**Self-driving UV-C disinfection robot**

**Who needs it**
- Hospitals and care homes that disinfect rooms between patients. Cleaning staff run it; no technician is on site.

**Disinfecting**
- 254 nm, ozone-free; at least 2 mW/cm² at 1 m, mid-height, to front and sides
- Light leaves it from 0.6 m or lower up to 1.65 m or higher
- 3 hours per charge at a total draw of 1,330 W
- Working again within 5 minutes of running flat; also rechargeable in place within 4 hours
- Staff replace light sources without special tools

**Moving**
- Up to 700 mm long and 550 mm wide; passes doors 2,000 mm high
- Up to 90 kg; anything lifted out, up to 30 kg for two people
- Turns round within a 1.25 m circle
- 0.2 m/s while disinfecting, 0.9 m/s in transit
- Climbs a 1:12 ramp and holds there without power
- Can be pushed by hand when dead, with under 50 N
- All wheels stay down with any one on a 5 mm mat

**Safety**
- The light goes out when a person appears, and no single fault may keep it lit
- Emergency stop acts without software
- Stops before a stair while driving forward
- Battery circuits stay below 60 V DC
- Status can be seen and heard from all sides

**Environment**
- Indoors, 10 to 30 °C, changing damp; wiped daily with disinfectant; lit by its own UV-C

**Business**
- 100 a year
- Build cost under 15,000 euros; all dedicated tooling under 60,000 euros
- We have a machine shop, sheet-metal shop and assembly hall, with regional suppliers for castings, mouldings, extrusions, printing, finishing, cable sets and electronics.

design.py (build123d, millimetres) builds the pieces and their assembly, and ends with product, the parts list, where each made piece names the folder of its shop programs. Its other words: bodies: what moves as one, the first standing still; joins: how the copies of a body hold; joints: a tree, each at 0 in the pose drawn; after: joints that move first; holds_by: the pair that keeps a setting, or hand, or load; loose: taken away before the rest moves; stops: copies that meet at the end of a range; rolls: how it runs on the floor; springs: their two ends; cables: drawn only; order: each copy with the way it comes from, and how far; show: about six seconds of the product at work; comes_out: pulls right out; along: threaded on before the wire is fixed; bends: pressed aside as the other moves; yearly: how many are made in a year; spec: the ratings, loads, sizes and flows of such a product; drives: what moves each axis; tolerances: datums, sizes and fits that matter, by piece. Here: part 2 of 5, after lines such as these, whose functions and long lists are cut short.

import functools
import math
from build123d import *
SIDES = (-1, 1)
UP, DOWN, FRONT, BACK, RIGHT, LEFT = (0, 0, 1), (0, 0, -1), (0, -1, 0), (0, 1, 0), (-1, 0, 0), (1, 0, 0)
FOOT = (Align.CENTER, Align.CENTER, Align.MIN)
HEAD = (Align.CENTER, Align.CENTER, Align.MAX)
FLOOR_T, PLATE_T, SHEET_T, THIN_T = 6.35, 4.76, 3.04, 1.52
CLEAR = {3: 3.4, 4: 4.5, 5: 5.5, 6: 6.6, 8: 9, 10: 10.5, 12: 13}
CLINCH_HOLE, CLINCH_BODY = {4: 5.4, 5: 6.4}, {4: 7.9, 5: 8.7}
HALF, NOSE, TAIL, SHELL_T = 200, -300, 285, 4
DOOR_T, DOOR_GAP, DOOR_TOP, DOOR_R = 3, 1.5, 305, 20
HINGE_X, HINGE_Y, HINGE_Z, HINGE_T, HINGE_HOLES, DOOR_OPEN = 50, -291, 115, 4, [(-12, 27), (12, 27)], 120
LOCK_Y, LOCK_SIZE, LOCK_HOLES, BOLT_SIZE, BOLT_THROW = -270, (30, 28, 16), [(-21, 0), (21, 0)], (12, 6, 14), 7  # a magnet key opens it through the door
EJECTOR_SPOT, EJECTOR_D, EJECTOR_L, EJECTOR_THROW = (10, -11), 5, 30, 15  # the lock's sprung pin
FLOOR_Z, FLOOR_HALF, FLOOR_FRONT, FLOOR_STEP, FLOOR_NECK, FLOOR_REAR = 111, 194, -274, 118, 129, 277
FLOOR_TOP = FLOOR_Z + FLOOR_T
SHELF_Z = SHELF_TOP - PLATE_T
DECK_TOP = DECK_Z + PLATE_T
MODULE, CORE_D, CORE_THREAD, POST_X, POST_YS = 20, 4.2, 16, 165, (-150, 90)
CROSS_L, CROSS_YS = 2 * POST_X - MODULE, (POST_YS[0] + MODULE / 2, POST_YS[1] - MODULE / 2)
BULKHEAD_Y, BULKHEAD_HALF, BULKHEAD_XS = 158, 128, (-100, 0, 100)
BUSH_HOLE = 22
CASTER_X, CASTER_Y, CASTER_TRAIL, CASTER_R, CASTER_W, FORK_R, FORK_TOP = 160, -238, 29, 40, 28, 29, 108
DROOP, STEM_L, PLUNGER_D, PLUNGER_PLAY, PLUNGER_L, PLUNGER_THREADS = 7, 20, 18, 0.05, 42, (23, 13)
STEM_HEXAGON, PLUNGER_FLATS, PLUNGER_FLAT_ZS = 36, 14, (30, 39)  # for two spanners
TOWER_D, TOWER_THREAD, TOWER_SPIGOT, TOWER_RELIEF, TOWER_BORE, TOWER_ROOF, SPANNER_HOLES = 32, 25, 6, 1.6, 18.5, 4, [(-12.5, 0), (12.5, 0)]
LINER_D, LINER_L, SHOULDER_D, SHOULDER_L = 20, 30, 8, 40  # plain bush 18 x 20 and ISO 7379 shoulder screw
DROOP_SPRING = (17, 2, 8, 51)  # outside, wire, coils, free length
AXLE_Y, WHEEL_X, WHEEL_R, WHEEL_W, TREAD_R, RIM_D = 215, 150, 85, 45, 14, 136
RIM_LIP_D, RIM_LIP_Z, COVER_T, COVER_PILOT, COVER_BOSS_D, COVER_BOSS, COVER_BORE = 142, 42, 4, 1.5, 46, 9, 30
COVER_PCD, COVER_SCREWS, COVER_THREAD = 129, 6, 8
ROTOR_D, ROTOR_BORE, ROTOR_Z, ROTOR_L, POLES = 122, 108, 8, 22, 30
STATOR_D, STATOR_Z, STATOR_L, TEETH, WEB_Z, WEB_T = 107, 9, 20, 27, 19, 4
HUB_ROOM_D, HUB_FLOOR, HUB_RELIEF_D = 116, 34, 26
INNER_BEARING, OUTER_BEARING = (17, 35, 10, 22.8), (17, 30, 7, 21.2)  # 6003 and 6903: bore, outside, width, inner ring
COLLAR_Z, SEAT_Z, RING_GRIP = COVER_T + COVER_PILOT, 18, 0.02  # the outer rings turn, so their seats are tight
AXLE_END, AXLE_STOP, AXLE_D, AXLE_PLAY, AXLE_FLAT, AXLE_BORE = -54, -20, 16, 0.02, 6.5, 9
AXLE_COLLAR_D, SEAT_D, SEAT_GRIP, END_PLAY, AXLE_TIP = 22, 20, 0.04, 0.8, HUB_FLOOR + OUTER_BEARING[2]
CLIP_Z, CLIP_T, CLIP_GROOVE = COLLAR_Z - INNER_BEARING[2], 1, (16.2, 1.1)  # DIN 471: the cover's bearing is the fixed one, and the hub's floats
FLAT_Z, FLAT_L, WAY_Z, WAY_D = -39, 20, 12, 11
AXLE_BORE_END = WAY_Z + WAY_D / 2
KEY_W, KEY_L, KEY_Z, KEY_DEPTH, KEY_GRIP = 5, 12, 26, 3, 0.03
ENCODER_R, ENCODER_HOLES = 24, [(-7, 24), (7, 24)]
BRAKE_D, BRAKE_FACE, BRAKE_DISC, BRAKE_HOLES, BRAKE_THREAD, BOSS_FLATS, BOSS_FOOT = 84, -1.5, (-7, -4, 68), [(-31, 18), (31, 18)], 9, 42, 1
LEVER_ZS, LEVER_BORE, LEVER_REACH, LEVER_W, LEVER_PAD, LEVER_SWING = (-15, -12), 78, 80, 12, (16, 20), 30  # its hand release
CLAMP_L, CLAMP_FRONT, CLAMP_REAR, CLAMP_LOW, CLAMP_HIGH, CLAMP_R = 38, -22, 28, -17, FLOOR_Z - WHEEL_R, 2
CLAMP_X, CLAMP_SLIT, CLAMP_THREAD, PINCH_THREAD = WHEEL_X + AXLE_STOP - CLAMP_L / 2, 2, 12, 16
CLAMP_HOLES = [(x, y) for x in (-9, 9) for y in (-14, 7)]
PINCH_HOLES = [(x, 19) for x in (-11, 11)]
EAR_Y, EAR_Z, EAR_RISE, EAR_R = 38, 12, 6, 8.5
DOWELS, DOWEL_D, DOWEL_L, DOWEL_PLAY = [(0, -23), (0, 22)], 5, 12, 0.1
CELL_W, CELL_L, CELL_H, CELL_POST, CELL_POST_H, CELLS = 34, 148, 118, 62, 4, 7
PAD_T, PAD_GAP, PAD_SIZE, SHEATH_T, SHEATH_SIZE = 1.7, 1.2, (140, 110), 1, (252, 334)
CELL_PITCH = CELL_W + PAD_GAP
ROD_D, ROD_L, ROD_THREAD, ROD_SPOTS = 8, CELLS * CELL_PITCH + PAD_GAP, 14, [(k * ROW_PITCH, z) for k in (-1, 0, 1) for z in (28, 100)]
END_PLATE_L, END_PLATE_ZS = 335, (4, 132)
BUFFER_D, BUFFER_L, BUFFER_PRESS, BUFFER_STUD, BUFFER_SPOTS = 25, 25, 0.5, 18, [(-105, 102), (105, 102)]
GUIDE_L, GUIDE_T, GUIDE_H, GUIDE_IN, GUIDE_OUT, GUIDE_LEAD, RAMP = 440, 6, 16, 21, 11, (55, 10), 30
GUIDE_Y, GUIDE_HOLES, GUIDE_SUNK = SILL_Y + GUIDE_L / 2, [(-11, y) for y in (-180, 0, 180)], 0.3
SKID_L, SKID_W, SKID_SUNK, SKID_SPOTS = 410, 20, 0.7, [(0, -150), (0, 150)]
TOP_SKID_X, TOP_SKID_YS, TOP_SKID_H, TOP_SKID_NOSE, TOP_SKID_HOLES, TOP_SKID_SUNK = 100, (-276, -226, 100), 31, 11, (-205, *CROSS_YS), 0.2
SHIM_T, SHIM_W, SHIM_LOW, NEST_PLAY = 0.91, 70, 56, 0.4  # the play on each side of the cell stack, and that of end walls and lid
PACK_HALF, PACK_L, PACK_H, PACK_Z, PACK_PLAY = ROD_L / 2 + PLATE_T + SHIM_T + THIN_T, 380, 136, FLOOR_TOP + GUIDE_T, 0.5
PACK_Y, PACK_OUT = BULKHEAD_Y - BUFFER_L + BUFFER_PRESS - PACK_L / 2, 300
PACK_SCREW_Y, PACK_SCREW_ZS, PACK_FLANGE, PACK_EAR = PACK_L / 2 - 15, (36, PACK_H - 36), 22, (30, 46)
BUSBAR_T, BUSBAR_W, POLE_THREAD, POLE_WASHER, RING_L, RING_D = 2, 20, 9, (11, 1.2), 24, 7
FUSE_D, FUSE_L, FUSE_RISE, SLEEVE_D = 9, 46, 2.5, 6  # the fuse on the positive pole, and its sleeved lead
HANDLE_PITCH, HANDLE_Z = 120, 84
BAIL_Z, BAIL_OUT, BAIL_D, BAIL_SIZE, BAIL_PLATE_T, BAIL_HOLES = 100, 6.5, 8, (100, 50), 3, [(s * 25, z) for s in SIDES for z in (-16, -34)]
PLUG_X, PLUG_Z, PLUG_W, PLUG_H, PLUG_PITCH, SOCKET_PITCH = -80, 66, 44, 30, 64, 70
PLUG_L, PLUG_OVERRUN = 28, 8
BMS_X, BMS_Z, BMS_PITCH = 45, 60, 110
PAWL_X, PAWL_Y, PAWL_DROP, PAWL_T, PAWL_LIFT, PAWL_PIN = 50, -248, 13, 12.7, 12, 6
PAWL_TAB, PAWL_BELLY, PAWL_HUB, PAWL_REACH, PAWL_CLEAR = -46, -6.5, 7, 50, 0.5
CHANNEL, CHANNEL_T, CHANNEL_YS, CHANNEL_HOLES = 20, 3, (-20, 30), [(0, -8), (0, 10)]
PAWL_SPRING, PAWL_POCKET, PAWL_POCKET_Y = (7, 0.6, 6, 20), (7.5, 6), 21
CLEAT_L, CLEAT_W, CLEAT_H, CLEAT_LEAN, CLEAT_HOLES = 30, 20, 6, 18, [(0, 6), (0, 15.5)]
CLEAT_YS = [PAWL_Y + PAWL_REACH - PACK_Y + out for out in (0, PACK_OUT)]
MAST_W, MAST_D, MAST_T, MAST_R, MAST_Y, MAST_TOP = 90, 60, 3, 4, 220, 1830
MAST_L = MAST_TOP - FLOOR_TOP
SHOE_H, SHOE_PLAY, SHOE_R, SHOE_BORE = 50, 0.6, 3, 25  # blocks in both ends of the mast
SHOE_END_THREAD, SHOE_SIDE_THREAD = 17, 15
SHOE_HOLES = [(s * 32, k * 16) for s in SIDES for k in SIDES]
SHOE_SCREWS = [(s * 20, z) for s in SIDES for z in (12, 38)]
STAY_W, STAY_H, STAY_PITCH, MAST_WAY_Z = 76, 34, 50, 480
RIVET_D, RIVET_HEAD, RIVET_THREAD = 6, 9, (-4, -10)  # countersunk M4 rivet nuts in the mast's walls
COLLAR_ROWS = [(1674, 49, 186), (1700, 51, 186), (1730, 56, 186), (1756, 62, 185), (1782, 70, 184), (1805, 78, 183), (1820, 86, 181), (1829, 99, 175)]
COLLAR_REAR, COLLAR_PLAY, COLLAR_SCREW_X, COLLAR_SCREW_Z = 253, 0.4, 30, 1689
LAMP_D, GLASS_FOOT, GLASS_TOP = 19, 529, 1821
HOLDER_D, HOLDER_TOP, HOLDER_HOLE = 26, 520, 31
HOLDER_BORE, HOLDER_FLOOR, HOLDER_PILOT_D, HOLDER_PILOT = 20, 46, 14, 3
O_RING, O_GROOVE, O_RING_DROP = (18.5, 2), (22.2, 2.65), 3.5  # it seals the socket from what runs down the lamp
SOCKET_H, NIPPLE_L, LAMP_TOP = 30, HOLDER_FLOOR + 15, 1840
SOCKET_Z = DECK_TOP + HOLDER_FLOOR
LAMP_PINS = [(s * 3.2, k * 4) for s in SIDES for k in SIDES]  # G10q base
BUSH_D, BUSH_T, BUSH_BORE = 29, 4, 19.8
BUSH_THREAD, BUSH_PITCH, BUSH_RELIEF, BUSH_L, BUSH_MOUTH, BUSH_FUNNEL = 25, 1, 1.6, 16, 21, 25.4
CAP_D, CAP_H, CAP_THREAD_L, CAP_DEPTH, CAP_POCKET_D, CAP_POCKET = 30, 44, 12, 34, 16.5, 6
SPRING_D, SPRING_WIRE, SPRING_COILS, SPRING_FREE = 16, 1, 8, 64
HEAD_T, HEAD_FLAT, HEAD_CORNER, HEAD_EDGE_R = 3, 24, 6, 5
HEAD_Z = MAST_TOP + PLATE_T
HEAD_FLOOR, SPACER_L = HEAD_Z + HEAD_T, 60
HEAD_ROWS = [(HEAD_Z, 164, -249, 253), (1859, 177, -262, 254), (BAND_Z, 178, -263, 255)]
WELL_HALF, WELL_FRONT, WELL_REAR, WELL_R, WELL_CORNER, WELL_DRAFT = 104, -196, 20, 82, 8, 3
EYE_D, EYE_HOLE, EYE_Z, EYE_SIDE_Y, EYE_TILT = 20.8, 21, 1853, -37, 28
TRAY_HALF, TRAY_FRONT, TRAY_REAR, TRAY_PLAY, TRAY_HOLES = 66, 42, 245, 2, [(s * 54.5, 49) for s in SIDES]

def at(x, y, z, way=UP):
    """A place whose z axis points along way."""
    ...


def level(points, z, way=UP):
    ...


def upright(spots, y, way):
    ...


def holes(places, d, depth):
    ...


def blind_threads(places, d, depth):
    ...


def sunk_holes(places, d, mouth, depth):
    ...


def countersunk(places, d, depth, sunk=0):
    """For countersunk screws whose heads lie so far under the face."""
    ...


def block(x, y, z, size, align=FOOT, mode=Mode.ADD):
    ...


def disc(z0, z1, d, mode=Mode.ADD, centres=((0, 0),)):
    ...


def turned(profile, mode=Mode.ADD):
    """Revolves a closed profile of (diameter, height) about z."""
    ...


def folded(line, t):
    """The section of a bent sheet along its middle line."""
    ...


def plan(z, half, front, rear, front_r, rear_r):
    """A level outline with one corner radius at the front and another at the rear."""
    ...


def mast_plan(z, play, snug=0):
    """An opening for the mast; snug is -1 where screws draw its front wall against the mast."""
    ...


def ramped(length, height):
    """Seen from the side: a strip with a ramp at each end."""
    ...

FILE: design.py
@functools.cache
def make_battery_guide():
    """Both ends are ramped and flared, so one piece serves both sides."""
    lead, cut = GUIDE_LEAD
    with BuildPart() as guide:
        block((GUIDE_OUT - GUIDE_IN) / 2, 0, 0, (GUIDE_IN + GUIDE_OUT, GUIDE_L, GUIDE_T))
        with BuildSketch():
            Polygon((GUIDE_OUT, -GUIDE_L / 2), (GUIDE_OUT, GUIDE_L / 2), (cut, GUIDE_L / 2), (0, GUIDE_L / 2 - lead), (0, lead - GUIDE_L / 2), (cut, -GUIDE_L / 2), align=None)
        extrude(amount=GUIDE_H)
        extrude(ramped(GUIDE_L, GUIDE_H), amount=GUIDE_IN, both=True, mode=Mode.INTERSECT)
        countersunk(level(GUIDE_HOLES, GUIDE_T), 4, GUIDE_T, GUIDE_SUNK)
    return guide.part


@functools.cache
def make_battery_skid():
    """Carries the middle of the battery's floor."""
    with BuildPart() as skid:
        extrude(ramped(SKID_L, GUIDE_T), amount=SKID_W / 2, both=True)
        countersunk(level(SKID_SPOTS, GUIDE_T), 5, GUIDE_T, SKID_SUNK)
    return skid.part


TOP_SKID_PLACES = level([(0, y) for y in TOP_SKID_HOLES], -TOP_SKID_H, DOWN)


@functools.cache
def make_top_skid():
    """Hangs from the shelf and under the cross rails; its nose leads the battery in, and holds its tail down when it is drawn out, with the cleats 5 under the rails."""
    (nose, knee, tail), rail = TOP_SKID_YS, CROSS_YS[0] - MODULE / 2 - 1
    with BuildPart() as skid:
        with BuildSketch(Plane.YZ):
            Polygon((nose, 0), (nose, -TOP_SKID_NOSE), (knee, -TOP_SKID_H), (tail, -TOP_SKID_H), (tail, -MODULE), (rail, -MODULE), (rail, 0), align=None)
        extrude(amount=SKID_W / 2, both=True)
        countersunk(TOP_SKID_PLACES, 5, TOP_SKID_H, TOP_SKID_SUNK)
    return skid.part


# ---------------------------------------------------------------- Drive wheel

def clamp_outline():
    """With an ear on each side for the brake's screws."""
    with BuildSketch(mode=Mode.PRIVATE) as outline:
        Polygon((-EAR_Y, CLAMP_HIGH), (-EAR_Y, EAR_Z), (CLAMP_FRONT, CLAMP_LOW), (CLAMP_REAR, CLAMP_LOW), (CLAMP_REAR, EAR_Z - EAR_RISE), (EAR_Y, EAR_Z), (EAR_Y, CLAMP_HIGH), align=None)
        throat, *corners = outline.vertices().sort_by_distance((CLAMP_REAR, EAR_Z - EAR_RISE))
        fillet(corners, CLAMP_R)
        fillet(outline.vertices().sort_by_distance(throat)[0], EAR_R)
        Circle(AXLE_D / 2, mode=Mode.SUBTRACT)
    return outline.sketch


@functools.cache
def make_axle_clamp():
    with BuildPart() as clamp:
        extrude(Plane.YZ * clamp_outline(), amount=CLAMP_L / 2, both=True)
        chamfer(clamp.edges().filter_by(GeomType.CIRCLE).filter_by(lambda e: abs(e.radius - AXLE_D / 2) < 0.01), 0.3)
        block(0, CLAMP_REAR / 2, -CLAMP_SLIT / 2, (CLAMP_L, CLAMP_REAR, CLAMP_SLIT), mode=Mode.SUBTRACT)
        blind_threads(level(CLAMP_HOLES, CLAMP_HIGH), 6, CLAMP_THREAD)
        holes(level(PINCH_HOLES, CLAMP_LOW, DOWN), CLEAR[6], -CLAMP_LOW)
        blind_threads(level(PINCH_HOLES, 0, DOWN), 6, PINCH_THREAD)
        holes([at(0, 0, CLAMP_LOW, DOWN)], 6, -CLAMP_LOW)
        holes(level(DOWELS, CLAMP_HIGH), DOWEL_D, DOWEL_L / 2)
        holes(level(DOWELS, CLAMP_HIGH), DOWEL_D - 0.2, DOWEL_L / 2 + 1)
        holes([at(CLAMP_L / 2, y, z, (1, 0, 0)) for y, z in BRAKE_HOLES], CLEAR[4], CLAMP_L)
    return clamp.part


def axle_profile():
    """Outside of the axle from its tip to its inner end, with a lead-in at each seat."""
    shank, seat, stator, shoulder = AXLE_D - AXLE_PLAY, INNER_BEARING[0], SEAT_D + SEAT_GRIP, HUB_FLOOR - END_PLAY
    return [(seat - 1, AXLE_TIP), (seat, AXLE_TIP - 0.5), (seat, shoulder), (stator - 0.6, shoulder), (stator, shoulder - 0.3), (stator, SEAT_Z), (AXLE_COLLAR_D, SEAT_Z),
            (AXLE_COLLAR_D, COLLAR_Z), (seat, COLLAR_Z), (seat, AXLE_STOP + 0.3), (seat - 0.6, AXLE_STOP), (shank, AXLE_STOP), (shank, AXLE_END + 0.5), (shank - 1, AXLE_END)]


WAY = at(0, -AXLE_COLLAR_D / 2, WAY_Z, FRONT)


@functools.cache
def make_axle():
    """Hollow for the motor's leads; the flat, the cable way and the keyway face -y."""
    with BuildPart() as axle:
        turned([(0, AXLE_TIP), *axle_profile(), (AXLE_BORE, AXLE_END), (AXLE_BORE, AXLE_BORE_END), (0, AXLE_BORE_END)])
        groove, width = CLIP_GROOVE
        turned([(groove, CLIP_Z), (AXLE_COLLAR_D, CLIP_Z), (AXLE_COLLAR_D, CLIP_Z - width), (groove, CLIP_Z - width)], Mode.SUBTRACT)
        block(0, -AXLE_FLAT - 5, FLAT_Z - FLAT_L / 2, (AXLE_D, 10, FLAT_L), mode=Mode.SUBTRACT)
        holes([WAY], WAY_D, AXLE_COLLAR_D / 2 - 1)
        with BuildSketch(Plane.XZ.offset(SEAT_D / 2 - KEY_DEPTH)):
            with Locations((0, KEY_Z)):
                SlotOverall(KEY_L, KEY_W - KEY_GRIP, rotation=90)
        extrude(amount=KEY_W, mode=Mode.SUBTRACT)
    return axle.part


COVER_HOLES = [(COVER_PCD / 2 * math.cos(a), COVER_PCD / 2 * math.sin(a)) for a in (2 * math.pi * k / COVER_SCREWS for k in range(COVER_SCREWS))]


def hub_profiles():
    """Outside and inside of the hub, both from its open end."""
    bore, seat = ROTOR_D + 0.04, OUTER_BEARING[1] - RING_GRIP
    outside = [(RIM_D - 1, COVER_T), (RIM_D, COVER_T + 0.5), (RIM_D, RIM_LIP_Z), (RIM_LIP_D, RIM_LIP_Z), (RIM_LIP_D, WHEEL_W - 1), (RIM_LIP_D - 2, WHEEL_W)]
    inside = [(bore + 0.6, COVER_T), (bore, COVER_T + 0.3), (bore, ROTOR_Z + ROTOR_L), (HUB_ROOM_D, ROTOR_Z + ROTOR_L), (HUB_ROOM_D, HUB_FLOOR),
              (seat + 1, HUB_FLOOR), (seat, HUB_FLOOR + 0.5), (seat, AXLE_TIP), (HUB_RELIEF_D, AXLE_TIP), (HUB_RELIEF_D, AXLE_TIP + 1)]
    return outside, inside


@functools.cache
def make_wheel_hub():
    outside, inside = hub_profiles()
    with BuildPart() as hub:
        turned([*outside, (0, WHEEL_W), (0, AXLE_TIP + 1), *inside[::-1]])
        blind_threads(level(COVER_HOLES, COVER_T, DOWN), 3, COVER_THREAD)
    return hub.part


def cover_profiles():
    """Of the hub cover: the pilot side, the bore and the boss side."""
    seat, floor, rim = INNER_BEARING[1] - RING_GRIP, COLLAR_Z - INNER_BEARING[2], RIM_D - 1
    pilot = [(ROTOR_D - 0.6, COLLAR_Z), (ROTOR_D, COLLAR_Z - 0.3), (ROTOR_D, COVER_T), (rim, COVER_T), (rim, 0)]
    bore = [(seat + 1, COLLAR_Z), (seat, COLLAR_Z - 0.5), (seat, floor), (COVER_BORE, floor), (COVER_BORE, -COVER_BOSS)]
    boss = [(COVER_BOSS_D - 2, -COVER_BOSS), (COVER_BOSS_D, 1 - COVER_BOSS), (COVER_BOSS_D, 0)]
    return pilot, bore, boss


@functools.cache
def make_hub_cover():
    pilot, bore, boss = cover_profiles()
    with BuildPart() as cover:
        turned([*pilot, *boss[::-1], *bore[::-1]])
        with BuildSketch(Plane.XY.offset(-BOSS_FOOT)):
            Circle(COVER_BOSS_D)
            Rectangle(BOSS_FLATS, BOSS_FLATS, mode=Mode.SUBTRACT)
        extrude(amount=-COVER_BOSS, mode=Mode.SUBTRACT)
        holes(level(COVER_HOLES, COVER_T), CLEAR[3], COVER_T)
    return cover.part


@functools.cache
def make_brake_body():
    """Magnet, armature and pressure plate, on three posts round the disc."""
    with BuildPart() as body:
        disc(AXLE_STOP, BRAKE_FACE, BRAKE_D)
        disc(BRAKE_DISC[0] - 0.1, BRAKE_DISC[1] + 0.1, BRAKE_D, Mode.SUBTRACT)
        with Locations((0, 0, AXLE_STOP)):
            with PolarLocations(BRAKE_D / 2 - 4, 3, start_angle=90):
                Cylinder(3, BRAKE_FACE - AXLE_STOP, align=FOOT)
        disc(-COVER_BOSS - 0.5, 0, COVER_BOSS_D + 4, Mode.SUBTRACT)
        disc(AXLE_STOP, 0, COVER_BORE, Mode.SUBTRACT)
        low, high = LEVER_ZS
        turned([(LEVER_BORE - 0.2, low - 0.1), (BRAKE_D + 2, low - 0.1), (BRAKE_D + 2, high + 0.1), (LEVER_BORE - 0.2, high + 0.1)], Mode.SUBTRACT)
        holes(level(BRAKE_HOLES, AXLE_STOP, DOWN), 4, BRAKE_THREAD)
    return body.part


@functools.cache
def make_brake_lever():
    """Pressed down, its cam ring lifts the armature off the disc and latches, so the robot can be pushed with no supply; it is reached under the tail."""
    (low, high), (length, reach) = LEVER_ZS, LEVER_PAD
    with BuildPart() as lever:
        disc(low, high, BRAKE_D)
        block(LEVER_REACH / 2, 0, low, (LEVER_REACH, LEVER_W, high - low))
        block(LEVER_REACH - length / 2, 0, high, (length, high - low, reach), HEAD)
        disc(low, high, LEVER_BORE, Mode.SUBTRACT)
    return lever.part


@functools.cache
def make_brake_disc():
    with BuildPart() as lining:
        disc(*BRAKE_DISC)
        with BuildSketch():
            RectangleRounded(BOSS_FLATS + 0.2, BOSS_FLATS + 0.2, 10)
        extrude(amount=-COVER_BOSS, mode=Mode.SUBTRACT)
    return lining.part


@functools.cache
def make_circlip():
    with BuildPart() as clip:
        disc(-CLIP_T, 0, CLIP_GROOVE[0] + 4.6)
        block(0, CLIP_GROOVE[0] / 2 + 1.5, 0, (9, 4.6, CLIP_T), HEAD)
        disc(-CLIP_T, 0, CLIP_GROOVE[0], Mode.SUBTRACT)
        block(0, CLIP_GROOVE[0] / 2, 0, (1.5, 10, CLIP_T), HEAD, Mode.SUBTRACT)
    return clip.part


@functools.cache
def make_tyre():
    with BuildPart() as tyre:
        disc(0, WHEEL_W, 2 * WHEEL_R)
        fillet(tyre.edges().filter_by(GeomType.CIRCLE), TREAD_R - 1)
        disc(0, WHEEL_W, RIM_D + 0.1, Mode.SUBTRACT)
        disc(RIM_LIP_Z, WHEEL_W, RIM_LIP_D + 0.4, Mode.SUBTRACT)
    return tyre.part


@functools.cache
def make_motor_stator():
    """Wound laminations on a spider with a keyed bore."""
    with BuildPart() as stator:
        disc(STATOR_Z, STATOR_Z + STATOR_L, STATOR_D)
        disc(STATOR_Z, STATOR_Z + STATOR_L, 66, Mode.SUBTRACT)
        with Locations((0, 0, STATOR_Z + STATOR_L / 2)):
            with PolarLocations(STATOR_D / 2, TEETH, start_angle=180 / TEETH):
                Box(32, 2, STATOR_L, mode=Mode.SUBTRACT)
            with PolarLocations(44.5, TEETH):
                Box(13, 6.6, STATOR_L + 5)
        disc(WEB_Z, WEB_Z + WEB_T, 68)
        disc(SEAT_Z, HUB_FLOOR - 1, 32)
        disc(SEAT_Z, HUB_FLOOR, SEAT_D, Mode.SUBTRACT)
        block(0, -SEAT_D / 2, SEAT_Z, (KEY_W, 2 * (KEY_W - KEY_DEPTH) + 0.6, STATOR_L), mode=Mode.SUBTRACT)
        holes(level(ENCODER_HOLES, WEB_Z + WEB_T), CLEAR[3], WEB_T)
    return stator.part


@functools.cache
def make_motor_rotor():
    """A steel ring lined with magnets."""
    with BuildPart() as rotor:
        disc(ROTOR_Z, ROTOR_Z + ROTOR_L, ROTOR_D)
        disc(ROTOR_Z, ROTOR_Z + ROTOR_L, ROTOR_BORE, Mode.SUBTRACT)
        with Locations((0, 0, ROTOR_Z + ROTOR_L / 2)):
            with PolarLocations(ROTOR_BORE / 2, POLES):
                Box(6, 1.5, ROTOR_L, mode=Mode.SUBTRACT)
    return rotor.part


@functools.cache
def make_encoder_ring():
    with BuildPart() as ring:
        disc(0, 1.5, 2 * ENCODER_R + 6)
        disc(0, 1.5, 2 * ENCODER_R - 6, Mode.SUBTRACT)
    return ring.part


@functools.cache
def make_encoder_head():
    with BuildPart() as head:
        block(0, ENCODER_R - 0.5, COLLAR_Z + 2.3, (22, 11, WEB_Z - COLLAR_Z - 2.3))
        holes(level(ENCODER_HOLES, WEB_Z), 3, 8)
    return head.part


@functools.cache
def make_key():
    with BuildPart() as key:
        with BuildSketch(Plane.XZ.offset(SEAT_D / 2 - KEY_DEPTH)):
            SlotOverall(KEY_L, KEY_W, rotation=90)
        extrude(amount=KEY_W)
    return key.part


@functools.cache
def make_bearing_ring(size, outer):
    bore, outside, width, split = size
    with BuildPart() as ring:
        disc(0, width, outside if outer else split)
        disc(0, width, split + 0.1 if outer else bore, Mode.SUBTRACT)
    return ring.part


# ---------------------------------------------------------------- Caster, about its swivel axis on the floor

@functools.cache
def make_caster_stem():
    with BuildPart() as stem:
        turned([(0, FORK_TOP - 6), (30, FORK_TOP - 6), (30, FORK_TOP - 3.1), (20, FORK_TOP - 3.1), (20, FORK_TOP + 0.1), (50, FORK_TOP + 0.1), (50, FLOOR_Z), (12, FLOOR_Z), (12, FLOOR_Z + STEM_L), (0, FLOOR_Z + STEM_L)])
        with BuildSketch():
            RegularPolygon(STEM_HEXAGON / 2, 6, major_radius=False)
        extrude(amount=FLOOR_Z + STEM_L, mode=Mode.INTERSECT)
    return stem.part


@functools.cache
def make_caster_fork():
    def skirt(wall):
        rows = [(CASTER_R - 12, 22, -FORK_R, 48, 8), (80, FORK_R, -FORK_R, 38, 24), (FORK_TOP - wall, FORK_R, -FORK_R, FORK_R, FORK_R - 1)]
        return [plan(z, half - wall, front + wall, rear - wall, r - wall, r - wall) for z, half, front, rear, r in rows]

    with BuildPart() as fork:
        loft(skirt(0), ruled=True)
        loft(skirt(3), ruled=True, mode=Mode.SUBTRACT)
        with BuildSketch(Plane.YZ):
            Polygon((-FORK_R - 1, FORK_TOP + 1), (-FORK_R - 1, FORK_TOP - 4), (-14, 72), (CASTER_TRAIL - 9, CASTER_R - 10), (CASTER_TRAIL + 10, CASTER_R - 10), (CASTER_TRAIL + 10, 60), (FORK_R - 2, 88), (FORK_R + 8, FORK_TOP + 1), align=None)
        extrude(amount=FORK_R + 1, both=True, mode=Mode.INTERSECT)
        with Locations(at(0, CASTER_TRAIL, CASTER_R, (1, 0, 0))):
            Cylinder(CASTER_R + 4, CASTER_W + 5, mode=Mode.SUBTRACT)
            Cylinder(4, 50)
        with BuildSketch(*[Plane(at(s * 21, CASTER_TRAIL, CASTER_R, (s, 0, 0))) for s in SIDES]):
            RegularPolygon(7, 6)
        extrude(amount=6)
        with Locations(*[at(s * (CASTER_W / 2 + 2.2), CASTER_TRAIL, CASTER_R, (s, 0, 0)) for s in SIDES]):
            Cylinder(6, 5, align=FOOT)
        disc(FORK_TOP - 4, FORK_TOP, 20.1, Mode.SUBTRACT)
    return fork.part


@functools.cache
def make_caster_wheel():
    with BuildPart() as wheel:
        Cylinder(CASTER_R, CASTER_W)
        fillet(wheel.edges().filter_by(GeomType.CIRCLE), 9)
        holes([at(0, 0, s * CASTER_W / 2, (0, 0, s)) for s in SIDES], 52, 4)
        Cylinder(10, CASTER_W + 4)
        Cylinder(4.05, CASTER_W + 4, mode=Mode.SUBTRACT)
    return wheel.part


TOWER_H = FLOOR_Z + PLUNGER_L + SHOULDER_L - DROOP - FLOOR_TOP
DROOP_SPRING_L = SHOULDER_L - DROOP - TOWER_ROOF


def tower_profiles():
    """Outside and inside of the caster's tower, both from its threaded end."""
    root, end, seat = TOWER_THREAD - 1.6, -TOWER_SPIGOT, LINER_L - TOWER_SPIGOT
    outside = [(root, end), (TOWER_THREAD, end + 0.8), (TOWER_THREAD, -TOWER_RELIEF), (root, -TOWER_RELIEF), (root, 0), (TOWER_D, 0), (TOWER_D, TOWER_H - 0.5), (TOWER_D - 1, TOWER_H)]
    inside = [(LINER_D + 1, end), (LINER_D, end + 0.5), (LINER_D, seat), (TOWER_BORE, seat), (TOWER_BORE, TOWER_H - TOWER_ROOF), (SHOULDER_D + 0.5, TOWER_H - TOWER_ROOF), (SHOULDER_D + 0.5, TOWER_H)]
    return outside, inside


@functools.cache
def make_caster_tower():
    """Screwed into the floor plate with a pin spanner; it holds the plunger's bush and spring."""
    outside, inside = tower_profiles()
    with BuildPart() as tower:
        turned([*outside, *inside[::-1]])
        holes(level(SPANNER_HOLES, TOWER_H), 4, TOWER_ROOF)
    return tower.part


@functools.cache
def make_caster_plunger():
    """Held by its flats, it is tightened onto the caster's stem on the bench; both drop out of the tower when the stop screw is undone through the battery door."""
    low, high = PLUNGER_FLAT_ZS
    with BuildPart() as plunger:
        disc(0, PLUNGER_L, PLUNGER_D - PLUNGER_PLAY)
        chamfer(plunger.edges().filter_by(GeomType.CIRCLE), 0.5)
        for s in SIDES:
            block(0, s * PLUNGER_FLATS, low, (PLUNGER_D, PLUNGER_FLATS, high - low), mode=Mode.SUBTRACT)
        blind_threads([at(0, 0, 0, DOWN)], 12, PLUNGER_THREADS[0])
        blind_threads([at(0, 0, PLUNGER_L)], 6, PLUNGER_THREADS[1])
        disc(0, PLUNGER_L, 5, Mode.SUBTRACT)
    return plunger.part


@functools.cache
def make_shoulder_screw():
    with BuildPart() as screw:
        turned([(0, -11), (6, -11), (6, 0), (SHOULDER_D, 0), (SHOULDER_D, SHOULDER_L), (13, SHOULDER_L), (13, SHOULDER_L + 5.5), (0, SHOULDER_L + 5.5)])
        with BuildSketch(Plane.XY.offset(SHOULDER_L + 5.5)):
            RegularPolygon(2, 6, major_radius=False)
        extrude(amount=-3.3, mode=Mode.SUBTRACT)
    return screw.part


@functools.cache
def make_coil(outside, wire, length):
    with BuildPart() as spring:
        disc(0, length, outside)
        disc(0, length, outside - 2 * wire, Mode.SUBTRACT)
    return spring.part


def make_caster_spring():
    return make_coil(*DROOP_SPRING[:2], DROOP_SPRING_L)


# ---------------------------------------------------------------- Battery

def pack_side_places(x, zs):
    return [at(s * x, k * PACK_SCREW_Y, z, (s, 0, 0)) for s in SIDES for k in SIDES for z in zs]


def side_planes(x, z):
    """On the battery's right and left side, looking out."""
    return [Plane((s * x, 0, z), x_dir=(0, s, 0), z_dir=(s, 0, 0)).location for s in SIDES]


SIDE_HANDLES, END_WALL_HALF = side_planes(PACK_HALF, BAIL_Z), PACK_HALF - THIN_T - NEST_PLAY
CLEAT_SPOTS = [(PAWL_X + x, y0 + y) for y0 in CLEAT_YS for x, y in CLEAT_HOLES]


@functools.cache
def make_battery_tub():
    t = THIN_T
    x, top = PACK_HALF - t / 2, PACK_H - 3
    with BuildPart() as tub:
        extrude(Plane.XZ * folded([(-x, top), (-x, t / 2), (x, t / 2), (x, top)], t), amount=PACK_L / 2, both=True)
        holes(pack_side_places(PACK_HALF, PACK_SCREW_ZS) + [side * Pos(x, y) for side in SIDE_HANDLES for x, y in BAIL_HOLES], CLEAR[5], t)
    return tub.part


@functools.cache
def make_battery_lid():
    """Rests on the end walls; its ears are long enough to spring by their play as the screws close."""
    t, (ear_w, ear_l) = THIN_T, PACK_EAR
    x, top, low = PACK_HALF + NEST_PLAY + t / 2, PACK_H + t / 2, PACK_H - ear_l
    with BuildPart() as lid:
        extrude(Plane.XZ * folded([(-x, low), (-x, top), (x, top), (x, low)], t), amount=PACK_L / 2, both=True)
        with BuildSketch(Plane.YZ):
            with Locations((0, PACK_H - PACK_FLANGE)):
                RectangleRounded(PACK_L - 2 * ear_w, ear_l, 5, align=(Align.CENTER, Align.MAX))
        extrude(amount=x + t, both=True, mode=Mode.SUBTRACT)
        holes(pack_side_places(x + t / 2, PACK_SCREW_ZS[1:]), CLEAR[5], t)
        holes(level(CLEAT_SPOTS, PACK_H + t), CLEAR[4], t)
    return lid.part


def battery_end(s):
    """The end wall at the front (-1) or the rear (1), with flanges for clinch nuts along the tub's sides."""
    t = SHEET_T
    x, y, back = END_WALL_HALF - t / 2, s * (PACK_L / 2 - t / 2), s * (PACK_L / 2 - PACK_FLANGE)
    extrude(Pos(0, 0, 4) * folded([(-x, back), (-x, y), (x, y), (x, back)], t), amount=PACK_H - 4, dir=UP)
    holes([p for p in pack_side_places(END_WALL_HALF, PACK_SCREW_ZS) if p.position.Y * s > 0], CLINCH_HOLE[4], t)


HANDLE_SPOTS = [(s * HANDLE_PITCH / 2, HANDLE_Z) for s in SIDES]
PLUG_SPOTS = [(PLUG_X + s * PLUG_PITCH / 2, PLUG_Z) for s in SIDES]
BMS_SPOTS = [(BMS_X + s * BMS_PITCH / 2, BMS_Z) for s in SIDES]


@functools.cache
def make_battery_front():
    with BuildPart() as end:
        battery_end(-1)
        holes(upright(HANDLE_SPOTS, -PACK_L / 2, FRONT), CLEAR[5], SHEET_T)
    return end.part

@functools.cache
def make_battery_back():
    with BuildPart() as end:
        battery_end(1)
        with BuildSketch(Plane.XZ.offset(-PACK_L / 2)):
            with Locations((PLUG_X, PLUG_Z)):
                RectangleRounded(PLUG_W + 2, PLUG_H + 2, 2)
        extrude(amount=SHEET_T, mode=Mode.SUBTRACT)
        holes(upright(PLUG_SPOTS, PACK_L / 2, BACK), CLINCH_HOLE[4], SHEET_T)
        holes(upright(BMS_SPOTS, PACK_L / 2, BACK), CLEAR[4], SHEET_T)
    return end.part


@functools.cache
def make_end_plate():
    """Six tie rods draw two of them together, and so press both rows of cells through their pads; the side handles are screwed into them."""
    low, high = END_PLATE_ZS
    with BuildPart() as plate:
        block(0, (low + high) / 2, 0, (END_PLATE_L, high - low, PLATE_T))
        fillet(plate.edges().filter_by(Axis.Z), 3)
        countersunk(level(ROD_SPOTS, PLATE_T), 5, PLATE_T)
        holes(level([(x, BAIL_Z + y) for x, y in BAIL_HOLES], PLATE_T), 5, PLATE_T)
    return plate.part


@functools.cache
def make_handle_shim():
    """Slid in after the cell stack, it fills the stack's play under a side handle, high on the tub's wall where that can spring."""
    top = END_PLATE_ZS[1]
    with BuildPart() as shim:
        with BuildSketch():
            with Locations((0, (SHIM_LOW + top) / 2)):
                RectangleRounded(SHIM_W, top - SHIM_LOW, 5)
            with Locations(*[(x, BAIL_Z + y) for x, y in BAIL_HOLES]):
                Circle(CLEAR[6] / 2, mode=Mode.SUBTRACT)
        extrude(amount=SHIM_T)
    return shim.part


ROD_ENDS = [at(0, 0, s * ROD_L / 2, (0, 0, s)) for s in SIDES]


@functools.cache
def make_tie_rod():
    with BuildPart() as rod:
        Cylinder(ROD_D / 2, ROD_L)
        blind_threads(ROD_ENDS, 5, ROD_THREAD)
    return rod.part


@functools.cache
def make_cell_pad():
    """Drawn as thick as it is sold; what is left of it takes the cells' swelling."""
    with BuildPart() as pad:
        Box(PAD_T, *PAD_SIZE)
    return pad.part


@functools.cache
def make_insulating_sheet():
    """One lies under the cells, the other over their poles."""
    with BuildPart() as sheet:
        with BuildSketch():
            RectangleRounded(*SHEATH_SIZE, 3)
        extrude(amount=SHEATH_T)
    return sheet.part


@functools.cache
def make_busbar():
    """Laminated, with a bow that gives between the poles."""
    half = CELL_PITCH / 2 + 9
    line = [(-half, 0), (-7, 0), (-2, 2.5), (2, 2.5), (7, 0), (half, 0)]
    with BuildPart() as bar:
        with BuildSketch(Plane.XZ):
            Polygon(*line, *[(x, z + BUSBAR_T) for x, z in line[::-1]], align=None)
        extrude(amount=BUSBAR_W / 2, both=True)
        holes(level([(s * CELL_PITCH / 2, 0) for s in SIDES], BUSBAR_T), CLEAR[5], BUSBAR_T)
    return bar.part


@functools.cache
def make_pole_screw():
    across, thick = POLE_WASHER
    with BuildPart() as screw:
        add(Pos(0, 0, thick) * make_screw("Pole screw"))
        disc(0, thick, across)
    return screw.part


@functools.cache
def make_ring_terminal(d):
    with BuildPart() as terminal:
        disc(0, BUSBAR_T, 12)
        block(0, RING_L / 4, 0, (RING_D - 1, RING_L / 2 + 2, BUSBAR_T))
        with Locations(at(0, RING_L, RING_D / 2, FRONT)):
            Cylinder(RING_D / 2, RING_L / 2, align=FOOT)
        disc(0, BUSBAR_T, CLEAR[d], Mode.SUBTRACT)
    return terminal.part


@functools.cache
def make_pole_fuse():
    """An eye, an insulated cartridge, and in its far end the barrel that the lead is crimped into."""
    with BuildPart() as fuse:
        disc(0, BUSBAR_T, 12)
        block(0, RING_L / 4, 0, (RING_D - 1, RING_L / 2 + 2, BUSBAR_T))
        with Locations(at(0, FUSE_L, FUSE_RISE, FRONT)):
            Cylinder(FUSE_D / 2, FUSE_L - RING_L / 2, align=FOOT)
        disc(0, BUSBAR_T, CLEAR[5], Mode.SUBTRACT)
    return fuse.part


@functools.cache
def make_lead_clip():
    """Stuck on the cells' tops; its lead runs along y."""
    rise = CELL_POST_H + FUSE_RISE
    with BuildPart() as clip:
        Box(16, 16, 1.5, align=FOOT)
        Box(SLEEVE_D + 3, 6, rise + SLEEVE_D / 2 + 0.5, align=FOOT)
        with Locations(at(0, 0, rise, BACK)):
            Cylinder(SLEEVE_D / 2 + 0.1, 6, mode=Mode.SUBTRACT)
        block(0, 0, rise, (SLEEVE_D - 2, 6, SLEEVE_D), mode=Mode.SUBTRACT)
    return clip.part


CELL_POLES = [(0, s * CELL_POST) for s in SIDES]


@functools.cache
def make_cell():
    with BuildPart() as cell:
        with BuildSketch():
            RectangleRounded(CELL_W, CELL_L, 3)
        extrude(amount=CELL_H)
        disc(CELL_H, CELL_H + CELL_POST_H, 20, centres=CELL_POLES)
        holes(level(CELL_POLES, CELL_H + CELL_POST_H), 5, POLE_THREAD)
    return cell.part


@functools.cache
def make_battery_manager():
    with BuildPart() as manager:
        Box(130, 70, 6, align=FOOT)
        block(0, 0, 6, (96, 60, 16))
        holes(level([(s * BMS_PITCH / 2, 0) for s in SIDES], 6), 4, 6)
    return manager.part


@functools.cache
def make_battery_plug():
    with BuildPart() as plug:
        with BuildSketch(Plane.XY.offset(-14)):
            RectangleRounded(PLUG_W, PLUG_H, 4)
        extrude(amount=PLUG_L + 14)
        chamfer(plug.faces().sort_by(Axis.Z)[-1].edges(), 2)
        Box(PLUG_PITCH + 14, PLUG_H + 10, 3, align=FOOT)
        holes(level([(s * PLUG_PITCH / 2, 0) for s in SIDES], 3), CLEAR[4], 3)
    return plug.part


@functools.cache
def make_battery_socket():
    """The plug never bottoms in it: the buffers stop the battery."""
    reach = BULKHEAD_Y + SHEET_T - (PACK_Y + PACK_L / 2 + 3 + PLUG_OVERRUN)
    with BuildPart() as socket:
        with BuildSketch(Plane.XY.offset(-reach)):
            RectangleRounded(PLUG_W + 8, PLUG_H + 8, 6)
        extrude(amount=reach + 14)
        Box(SOCKET_PITCH + 14, PLUG_H + 14, 3, align=FOOT)
        with BuildSketch(Plane.XY.offset(-reach)):
            RectangleRounded(PLUG_W + 1, PLUG_H + 1, 4.5)
        extrude(amount=PLUG_L - 3, mode=Mode.SUBTRACT)
        holes(level([(s * SOCKET_PITCH / 2, 0) for s in SIDES], 3), CLEAR[4], 3)
    return socket.part


@functools.cache
def make_battery_handle():
    with BuildPart() as handle:
        with BuildLine() as path:
            FilletPolyline((-HANDLE_PITCH / 2, 0, 0), (-HANDLE_PITCH / 2, 0, 36), (HANDLE_PITCH / 2, 0, 36), (HANDLE_PITCH / 2, 0, 0), radius=14)
        with BuildSketch():
            with Locations((-HANDLE_PITCH / 2, 0)):
                Circle(6)
        sweep(path=path.line)
        holes(level([(s * HANDLE_PITCH / 2, 0) for s in SIDES], 0, DOWN), 5, 16)
    return handle.part


@functools.cache
def make_side_handle():
    with BuildPart() as plate:
        block(0, -17, 0, (74, 48, BAIL_PLATE_T))
        block(0, 0, 0, (70, 14, BAIL_OUT))
        with Locations(at(0, 0, BAIL_OUT, (1, 0, 0))):
            Cylinder(BAIL_D / 2 + 1.5, 70)
            Cylinder(BAIL_D / 2 + 0.1, 74, mode=Mode.SUBTRACT)
        holes(level(BAIL_HOLES, BAIL_PLATE_T), CLEAR[5], BAIL_PLATE_T)
    return plate.part


@functools.cache
def make_side_bail():
    width, height = BAIL_SIZE
    with BuildPart() as bail:
        with BuildSketch(Plane.XY.offset(BAIL_OUT)):
            with Locations((0, -height / 2)):
                RectangleRounded(width + BAIL_D, height + BAIL_D, 2 * BAIL_D)
                RectangleRounded(width - BAIL_D, height - BAIL_D, BAIL_D, mode=Mode.SUBTRACT)
        extrude(amount=BAIL_D / 2, both=True)
        fillet(bail.edges().group_by(Axis.Z)[0] + bail.edges().group_by(Axis.Z)[-1], BAIL_D / 2 - 0.1)
    return bail.part


@functools.cache
def make_buffer():
    with BuildPart() as buffer:
        disc(0, BUFFER_L, BUFFER_D)
        fillet(buffer.edges().sort_by(Axis.Z)[-1], 2)
        disc(-BUFFER_STUD, 0, 6)
    return buffer.part


@functools.cache
def make_cleat():
    """Its face is square to the line to the pawl's pivot, and its back is a ramp."""
    with BuildPart() as cleat:
        with BuildSketch(Plane.YZ):
            Trapezoid(CLEAT_L, CLEAT_H, 90 - CLEAT_LEAN, RAMP, align=(Align.MIN, Align.MIN))
        extrude(amount=CLEAT_W / 2, both=True)
        holes(level(CLEAT_HOLES, CLEAT_H), 4, CLEAT_H)
    return cleat.part


PAWL_Z, PAWL_ROOF = SHELF_Z - PAWL_DROP, PAWL_DROP - CHANNEL_T
PAWL_BACK = PAWL_ROOF * math.cos(math.radians(PAWL_LIFT)) - CHANNEL_YS[1] * math.sin(math.radians(PAWL_LIFT))
PAWL_SPRING_Z = PAWL_BACK - PAWL_POCKET[1]
PAWL_SPRING_L = PAWL_ROOF - PAWL_SPRING_Z


@functools.cache
def make_pawl():
    """A thumb on its tab lifts it. At rest its heel, and lifted its back, meets the channel's roof."""
    lid, lean, (front, rear) = PACK_Z + PACK_H + THIN_T - PAWL_Z, math.radians(CLEAT_LEAN), CHANNEL_YS
    toe, tip = lid + PAWL_CLEAR, PAWL_REACH + 5
    with BuildPart() as pawl:
        with BuildSketch(Plane.YZ):
            Polygon((PAWL_TAB, 0), (-8, PAWL_BELLY), (PAWL_POCKET_Y, PAWL_BELLY), (PAWL_REACH - 4, toe), (tip, toe), (tip, -2), (rear + 3, PAWL_BACK), (2 * PAWL_HUB, PAWL_BACK),
                    (PAWL_HUB, PAWL_HUB), (-10, PAWL_HUB), (front + 6, PAWL_ROOF), (front + 1, PAWL_ROOF), (front - 6, 5), (PAWL_TAB, 5), align=None)
            Circle(PAWL_REACH * math.cos(lean) - lid * math.sin(lean), mode=Mode.INTERSECT)
            Circle(PAWL_PIN / 2 + 0.05, mode=Mode.SUBTRACT)
        extrude(amount=PAWL_T / 2, both=True)
        holes([at(0, PAWL_POCKET_Y, PAWL_BACK)], *PAWL_POCKET)
    return pawl.part


@functools.cache
def make_pawl_channel():
    front, rear = CHANNEL_YS
    with BuildPart() as channel:
        block(0, (front + rear) / 2, PAWL_DROP, (CHANNEL, rear - front, CHANNEL), HEAD)
        block(0, (front + rear) / 2, PAWL_ROOF, (CHANNEL - 2 * CHANNEL_T, rear - front, CHANNEL), HEAD, Mode.SUBTRACT)
        countersunk(level(CHANNEL_HOLES, PAWL_ROOF, DOWN), 4, CHANNEL_T)
        holes([at(CHANNEL / 2, 0, 0, (1, 0, 0))], PAWL_PIN, CHANNEL)
    return channel.part


def make_pawl_spring():
    return make_coil(*PAWL_SPRING[:2], PAWL_SPRING_L)


# ---------------------------------------------------------------- Door fittings, the hinge's parts about its axis

LEAF_Z = FLOOR_TOP - HINGE_Z
EJECTOR = at(EJECTOR_SPOT[0], -LOCK_SIZE[1] / 2, EJECTOR_SPOT[1], FRONT)


@functools.cache
def make_hinge_base():
    with BuildPart() as base:
        block(0, 18, LEAF_Z, (40, 36, HINGE_T))
        with Locations(at(0, 0, 0, (1, 0, 0))):
            Cylinder(4, 40)
            Box(9, 14, 20.4, mode=Mode.SUBTRACT)
            Cylinder(2, 40)
        holes(level(HINGE_HOLES, LEAF_Z + HINGE_T), 4, HINGE_T)
    return base.part


@functools.cache
def make_hinge_leaf():
    """Its heel meets the base when the door's edge is just off the floor."""
    face = NOSE + DOOR_T - HINGE_Y
    with BuildPart() as leaf:
        block(0, face + 0.8, -3, (40, 1.6, 37))
        block(0, face / 2, -3, (20, -face, 6))
        with Locations(Rot(90 - DOOR_OPEN, 0, 0)):
            block(0, LEAF_Z / 2, -8, (20, LEAF_Z, 8))
        with Locations(at(0, 0, 0, (1, 0, 0))):
            Cylinder(4, 20)
            Cylinder(2.02, 20, mode=Mode.SUBTRACT)
    return leaf.part


@functools.cache
def make_door_lock():
    """Hangs under the shelf, with its bolt downward."""
    width, depth, height = BOLT_SIZE
    with BuildPart() as lock:
        Box(*LOCK_SIZE, align=HEAD)
        block(0, 0, 0, (54, 16, 3), HEAD)
        holes(level(LOCK_HOLES, 0), CLEAR[4], 3)
        block(0, 0, -LOCK_SIZE[2], (width + 0.2, depth + 0.2, height), mode=Mode.SUBTRACT)
        with Locations(EJECTOR):
            Cylinder(EJECTOR_D / 2 + 2, EJECTOR_L + 24, align=HEAD)
        holes([EJECTOR], EJECTOR_D + 0.2, EJECTOR_L + 0.5)
    return lock.part


@functools.cache
def make_lock_ejector():
    """Once the bolt is up it pushes the door's top edge 17 out, with 2 to 1.5 N m against the hinges' 1."""
    with BuildPart() as pin:
        disc(-EJECTOR_L, 0, EJECTOR_D)
        fillet(pin.edges().sort_by(Axis.Z)[-1], 1.5)
    return pin.part


@functools.cache
def make_lock_bolt():
    """Sprung; the shutting door lifts it by its ramp."""
    with BuildPart() as bolt:
        block(0, 0, -LOCK_SIZE[2] - BOLT_THROW, BOLT_SIZE)
        chamfer(bolt.edges().filter_by(Axis.X).group_by(Axis.Z)[0].sort_by(Axis.Y)[0], BOLT_SIZE[1] - 1)
    return bolt.part


@functools.cache
def make_lock_keeper():
    """Bonded to the door; its boss meets the lock, presses its ejector in and works the door contact, and its eye takes the bolt."""
    door, onward, eye = NOSE + DOOR_T - LOCK_Y, (Align.CENTER, Align.MIN, Align.MIN), 1 - LOCK_SIZE[2] - BOLT_THROW
    width, depth, _ = BOLT_SIZE
    with BuildPart() as keeper:
        block(0, door, eye - 10, (50, 2, 40), onward)
        block(0, door, eye, (width + 16, -door - LOCK_SIZE[1] / 2, 16), onward)
        block(0, door, eye, (width + 16, depth - door + 1, 3), onward)
        block(0, -0.8, eye, (width + 4, depth + 2, 3), mode=Mode.SUBTRACT)
    return keeper.part


# ---------------------------------------------------------------- Mast and collar

SHOE_PLACES = [Pos(0, MAST_Y + SHOE_PLAY / 2, FLOOR_TOP), Pos(0, MAST_Y + SHOE_PLAY / 2, MAST_TOP) * Rot(0, 180, 0)]
MAST_SCREW_SPOTS = [(x, FLOOR_TOP + z) for x, z in SHOE_SCREWS] + [(x, MAST_TOP - z) for x, z in SHOE_SCREWS]
STAY_SPOTS = [(s * STAY_PITCH / 2, DECK_TOP + STAY_H - 10) for s in SIDES]
COLLAR_SPOTS = [(s * COLLAR_SCREW_X, COLLAR_SCREW_Z) for s in SIDES]
MAST_WAYS = [at(s * MAST_W / 2, MAST_Y, MAST_WAY_Z, (s, 0, 0)) for s in SIDES]
MAST_FRONT, MAST_REAR = MAST_Y - MAST_D / 2, MAST_Y + MAST_D / 2
RIVET_PLACES = upright(COLLAR_SPOTS + STAY_SPOTS, MAST_FRONT, FRONT)


@functools.cache
def make_mast():
    own = Pos(0, -MAST_Y, -FLOOR_TOP)
    with BuildPart() as mast:
        with BuildSketch():
            RectangleRounded(MAST_W, MAST_D, MAST_R)
            RectangleRounded(MAST_W - 2 * MAST_T, MAST_D - 2 * MAST_T, MAST_R - MAST_T, mode=Mode.SUBTRACT)
        extrude(amount=MAST_L)
        for places, d in ((upright(MAST_SCREW_SPOTS, MAST_REAR, BACK), CLEAR[6]), (MAST_WAYS, BUSH_HOLE)):
            holes([own * place for place in places], d, MAST_T)
        sunk_holes([own * place for place in RIVET_PLACES], RIVET_D, RIVET_HEAD, MAST_T)
    return mast.part


SHOE_W, SHOE_D = MAST_W - 2 * MAST_T - SHOE_PLAY, MAST_D - 2 * MAST_T - SHOE_PLAY
SHOE_THREADS = [(x, y - SHOE_PLAY / 2) for x, y in SHOE_HOLES]


@functools.cache
def make_mast_shoe():
    """Its back is drawn against the mast's rear wall; the head's cables pass its bore."""
    with BuildPart() as shoe:
        with BuildSketch():
            RectangleRounded(SHOE_W, SHOE_D, SHOE_R)
            Circle(SHOE_BORE / 2, mode=Mode.SUBTRACT)
        extrude(amount=SHOE_H)
        chamfer(shoe.faces().sort_by(Axis.Z)[-1].edges(), 1)
        blind_threads(level(SHOE_THREADS, 0, DOWN), 8, SHOE_END_THREAD)
        blind_threads(upright(SHOE_SCREWS, SHOE_D / 2, BACK), 6, SHOE_SIDE_THREAD)
    return shoe.part


@functools.cache
def make_collar():
    inner = MAST_W / 2 + COLLAR_PLAY
    with BuildPart() as collar:
        loft([plan(z, half, front, COLLAR_REAR, 5, 5) for z, half, front in COLLAR_ROWS])
        extrude(collar.faces().sort_by(Axis.Z)[-1], amount=MAST_TOP - COLLAR_ROWS[-1][0], dir=UP)
        extrude(mast_plan(COLLAR_ROWS[0][0] - 1, COLLAR_PLAY, -1), amount=MAST_TOP, dir=UP, mode=Mode.SUBTRACT)
        rooms = [(z, max(half - 4, inner - 2)) for z, half, _ in COLLAR_ROWS[1:-2]] + [(MAST_TOP + 1, COLLAR_ROWS[-2][1] - 4)]
        loft([plan(z, half, MAST_FRONT + 1, MAST_REAR - 1, 2, 2) for z, half in rooms], ruled=True, mode=Mode.SUBTRACT)
        holes(upright(COLLAR_SPOTS, COLLAR_ROWS[0][2] - 1, FRONT), CLEAR[4], 8)
        holes(upright(COLLAR_SPOTS, COLLAR_ROWS[0][2] - 2, FRONT), 9, 2)
        holes(upright(MAST_SCREW_SPOTS[4:], COLLAR_REAR + 1, BACK), 12, 8)  # for the heads of the mast screws
    return collar.part


# ---------------------------------------------------------------- Lamps and their holders

HOLDER_H = HOLDER_TOP - DECK_TOP
SPRING_L = HEAD_FLOOR + CAP_DEPTH + CAP_POCKET - LAMP_TOP


@functools.cache
def make_lamp_holder():
    with BuildPart() as holder:
        turned([(CLEAR[10], -HOLDER_PILOT), (HOLDER_PILOT_D - 1, -HOLDER_PILOT), (HOLDER_PILOT_D, 0.5 - HOLDER_PILOT), (HOLDER_PILOT_D, 0), (HOLDER_D, 0), (HOLDER_D, HOLDER_H - 0.5),
                (HOLDER_D - 1, HOLDER_H), (HOLDER_BORE + 1, HOLDER_H), (HOLDER_BORE, HOLDER_H - 0.5), (HOLDER_BORE, HOLDER_FLOOR), (CLEAR[10], HOLDER_FLOOR)])
        groove, width = O_GROOVE
        disc(HOLDER_H - O_RING_DROP - width / 2, HOLDER_H - O_RING_DROP + width / 2, groove, Mode.SUBTRACT)
    return holder.part


@functools.cache
def make_o_ring():
    bore, cord = O_RING
    with BuildPart() as ring:
        Torus((bore + cord) / 2, cord / 2)
    return ring.part


def guide_profile():
    """Outside of the lamp guide from its threaded end: thread, relief and flange."""
    root = BUSH_THREAD - 1.6 * BUSH_PITCH
    return [(root, BUSH_L), (BUSH_THREAD, BUSH_L - 0.8), (BUSH_THREAD, BUSH_RELIEF), (root, BUSH_RELIEF), (root, 0), (BUSH_D, 0), (BUSH_D, -BUSH_T)]


@functools.cache
def make_lamp_guide():
    """A funnel leads into the bore, which widens upward: a lamp is changed by pushing it up 19 against its spring and swinging its foot out over the shell's shoulder."""
    with BuildPart() as guide:
        turned([*guide_profile(), (BUSH_FUNNEL, -BUSH_T), (BUSH_BORE, 0), (BUSH_MOUTH, BUSH_L)])
    return guide.part


@functools.cache
def make_lamp_cap():
    """Screws onto the guide and seats the spring."""
    core, roof = BUSH_THREAD - BUSH_PITCH, CAP_DEPTH + CAP_POCKET
    with BuildPart() as cap:
        turned([(BUSH_THREAD + 1, 0), (CAP_D, 0), (CAP_D, CAP_H - 1), (CAP_D - 2, CAP_H), (0, CAP_H), (0, roof), (CAP_POCKET_D, roof), (CAP_POCKET_D, CAP_DEPTH),
                (core, CAP_DEPTH), (core, CAP_THREAD_L), (BUSH_THREAD, CAP_THREAD_L), (BUSH_THREAD, 0.5)])
    return cap.part


def make_lamp_spring():
    return make_coil(SPRING_D, SPRING_WIRE, SPRING_L)


@functools.cache
def make_lamp_socket():
    with BuildPart() as socket:
        disc(0, SOCKET_H, HOLDER_BORE - 0.4)
        disc(-NIPPLE_L, 0, 10)
        disc(-NIPPLE_L, 10 - NIPPLE_L, 6, Mode.SUBTRACT)
        holes(level(LAMP_PINS, SOCKET_H), 2.4, 9)
    return socket.part


@functools.cache
def make_lamp_base():
    with BuildPart() as base:
        disc(0, GLASS_FOOT - SOCKET_Z - SOCKET_H, LAMP_D)
        disc(-7.5, 0, 2.35, centres=LAMP_PINS)
    return base.part


@functools.cache
def make_lamp_tube():
    with BuildPart() as tube:
        disc(0, GLASS_TOP - GLASS_FOOT, LAMP_D)
        disc(0, GLASS_TOP - GLASS_FOOT, LAMP_D - 2.4, Mode.SUBTRACT)
    return tube.part


@functools.cache
def make_lamp_end():
    with BuildPart() as end:
        disc(0, LAMP_TOP - GLASS_TOP, LAMP_D)
        chamfer(end.edges().sort_by(Axis.Z)[-1], 1)
        disc(0, LAMP_TOP - GLASS_TOP + 4, SPRING_D - 2 * SPRING_WIRE - 1)
    return end.part


# ---------------------------------------------------------------- Head

def head_plan(z, half, nose, tail, inset=0):
    return plan(z, half - inset, nose + inset, tail - inset, half - HEAD_FLAT - inset, max(HEAD_CORNER - inset, 2))


def well_plan(z, grow=0):
    """The opening through the head, which narrows upward by its draft."""
    grow -= max(z - HEAD_Z, 0) * math.tan(math.radians(WELL_DRAFT))
    return plan(z, WELL_HALF + grow, WELL_FRONT - grow, WELL_REAR + grow, WELL_R + grow, WELL_CORNER + grow)


@functools.cache
def trough(inset, top):
    """The ring of the head up to top, or the same so much further in."""
    low, crease, rim = HEAD_ROWS
    between = lambda a, b, z: [u + (v - u) * (z - a[0]) / (b[0] - a[0]) for u, v in zip(a, b)]
    with BuildPart(mode=Mode.PRIVATE) as ring:
        z, half, nose, tail = between(low, crease, HEAD_Z + inset)
        slant = inset * (1 / math.cos(math.radians(EYE_TILT)) - 1)
        loft([head_plan(z, half - slant, nose + slant, tail, inset), head_plan(*between(crease, rim, crease[0] + inset / 4), inset), head_plan(*between(crease, rim, top), inset)], ruled=True)
        loft([well_plan(HEAD_Z, inset), well_plan(top, inset)], ruled=True, mode=Mode.SUBTRACT)
        fillet(ring.faces().sort_by(Axis.Z)[0].edges(), HEAD_EDGE_R - inset)
    return ring.part


def eye_places():
    """Front, rear and both sides; three of them look down with the chamfer."""
    low, crease, _ = HEAD_ROWS
    _, half, nose, tail = [u + (v - u) * (EYE_Z - low[0]) / (crease[0] - low[0]) for u, v in zip(low, crease)]
    out, down = math.cos(math.radians(EYE_TILT)), -math.sin(math.radians(EYE_TILT))
    return [at(0, nose, EYE_Z, (0, -out, down)), at(0, tail, EYE_Z + 4, BACK), *[at(s * half, EYE_SIDE_Y, EYE_Z, (s * out, 0, down)) for s in SIDES]]


def tray_opening(z):
    return plan(z, TRAY_HALF + TRAY_PLAY, TRAY_FRONT - TRAY_PLAY, TRAY_REAR + TRAY_PLAY, 6.5, 6.5)
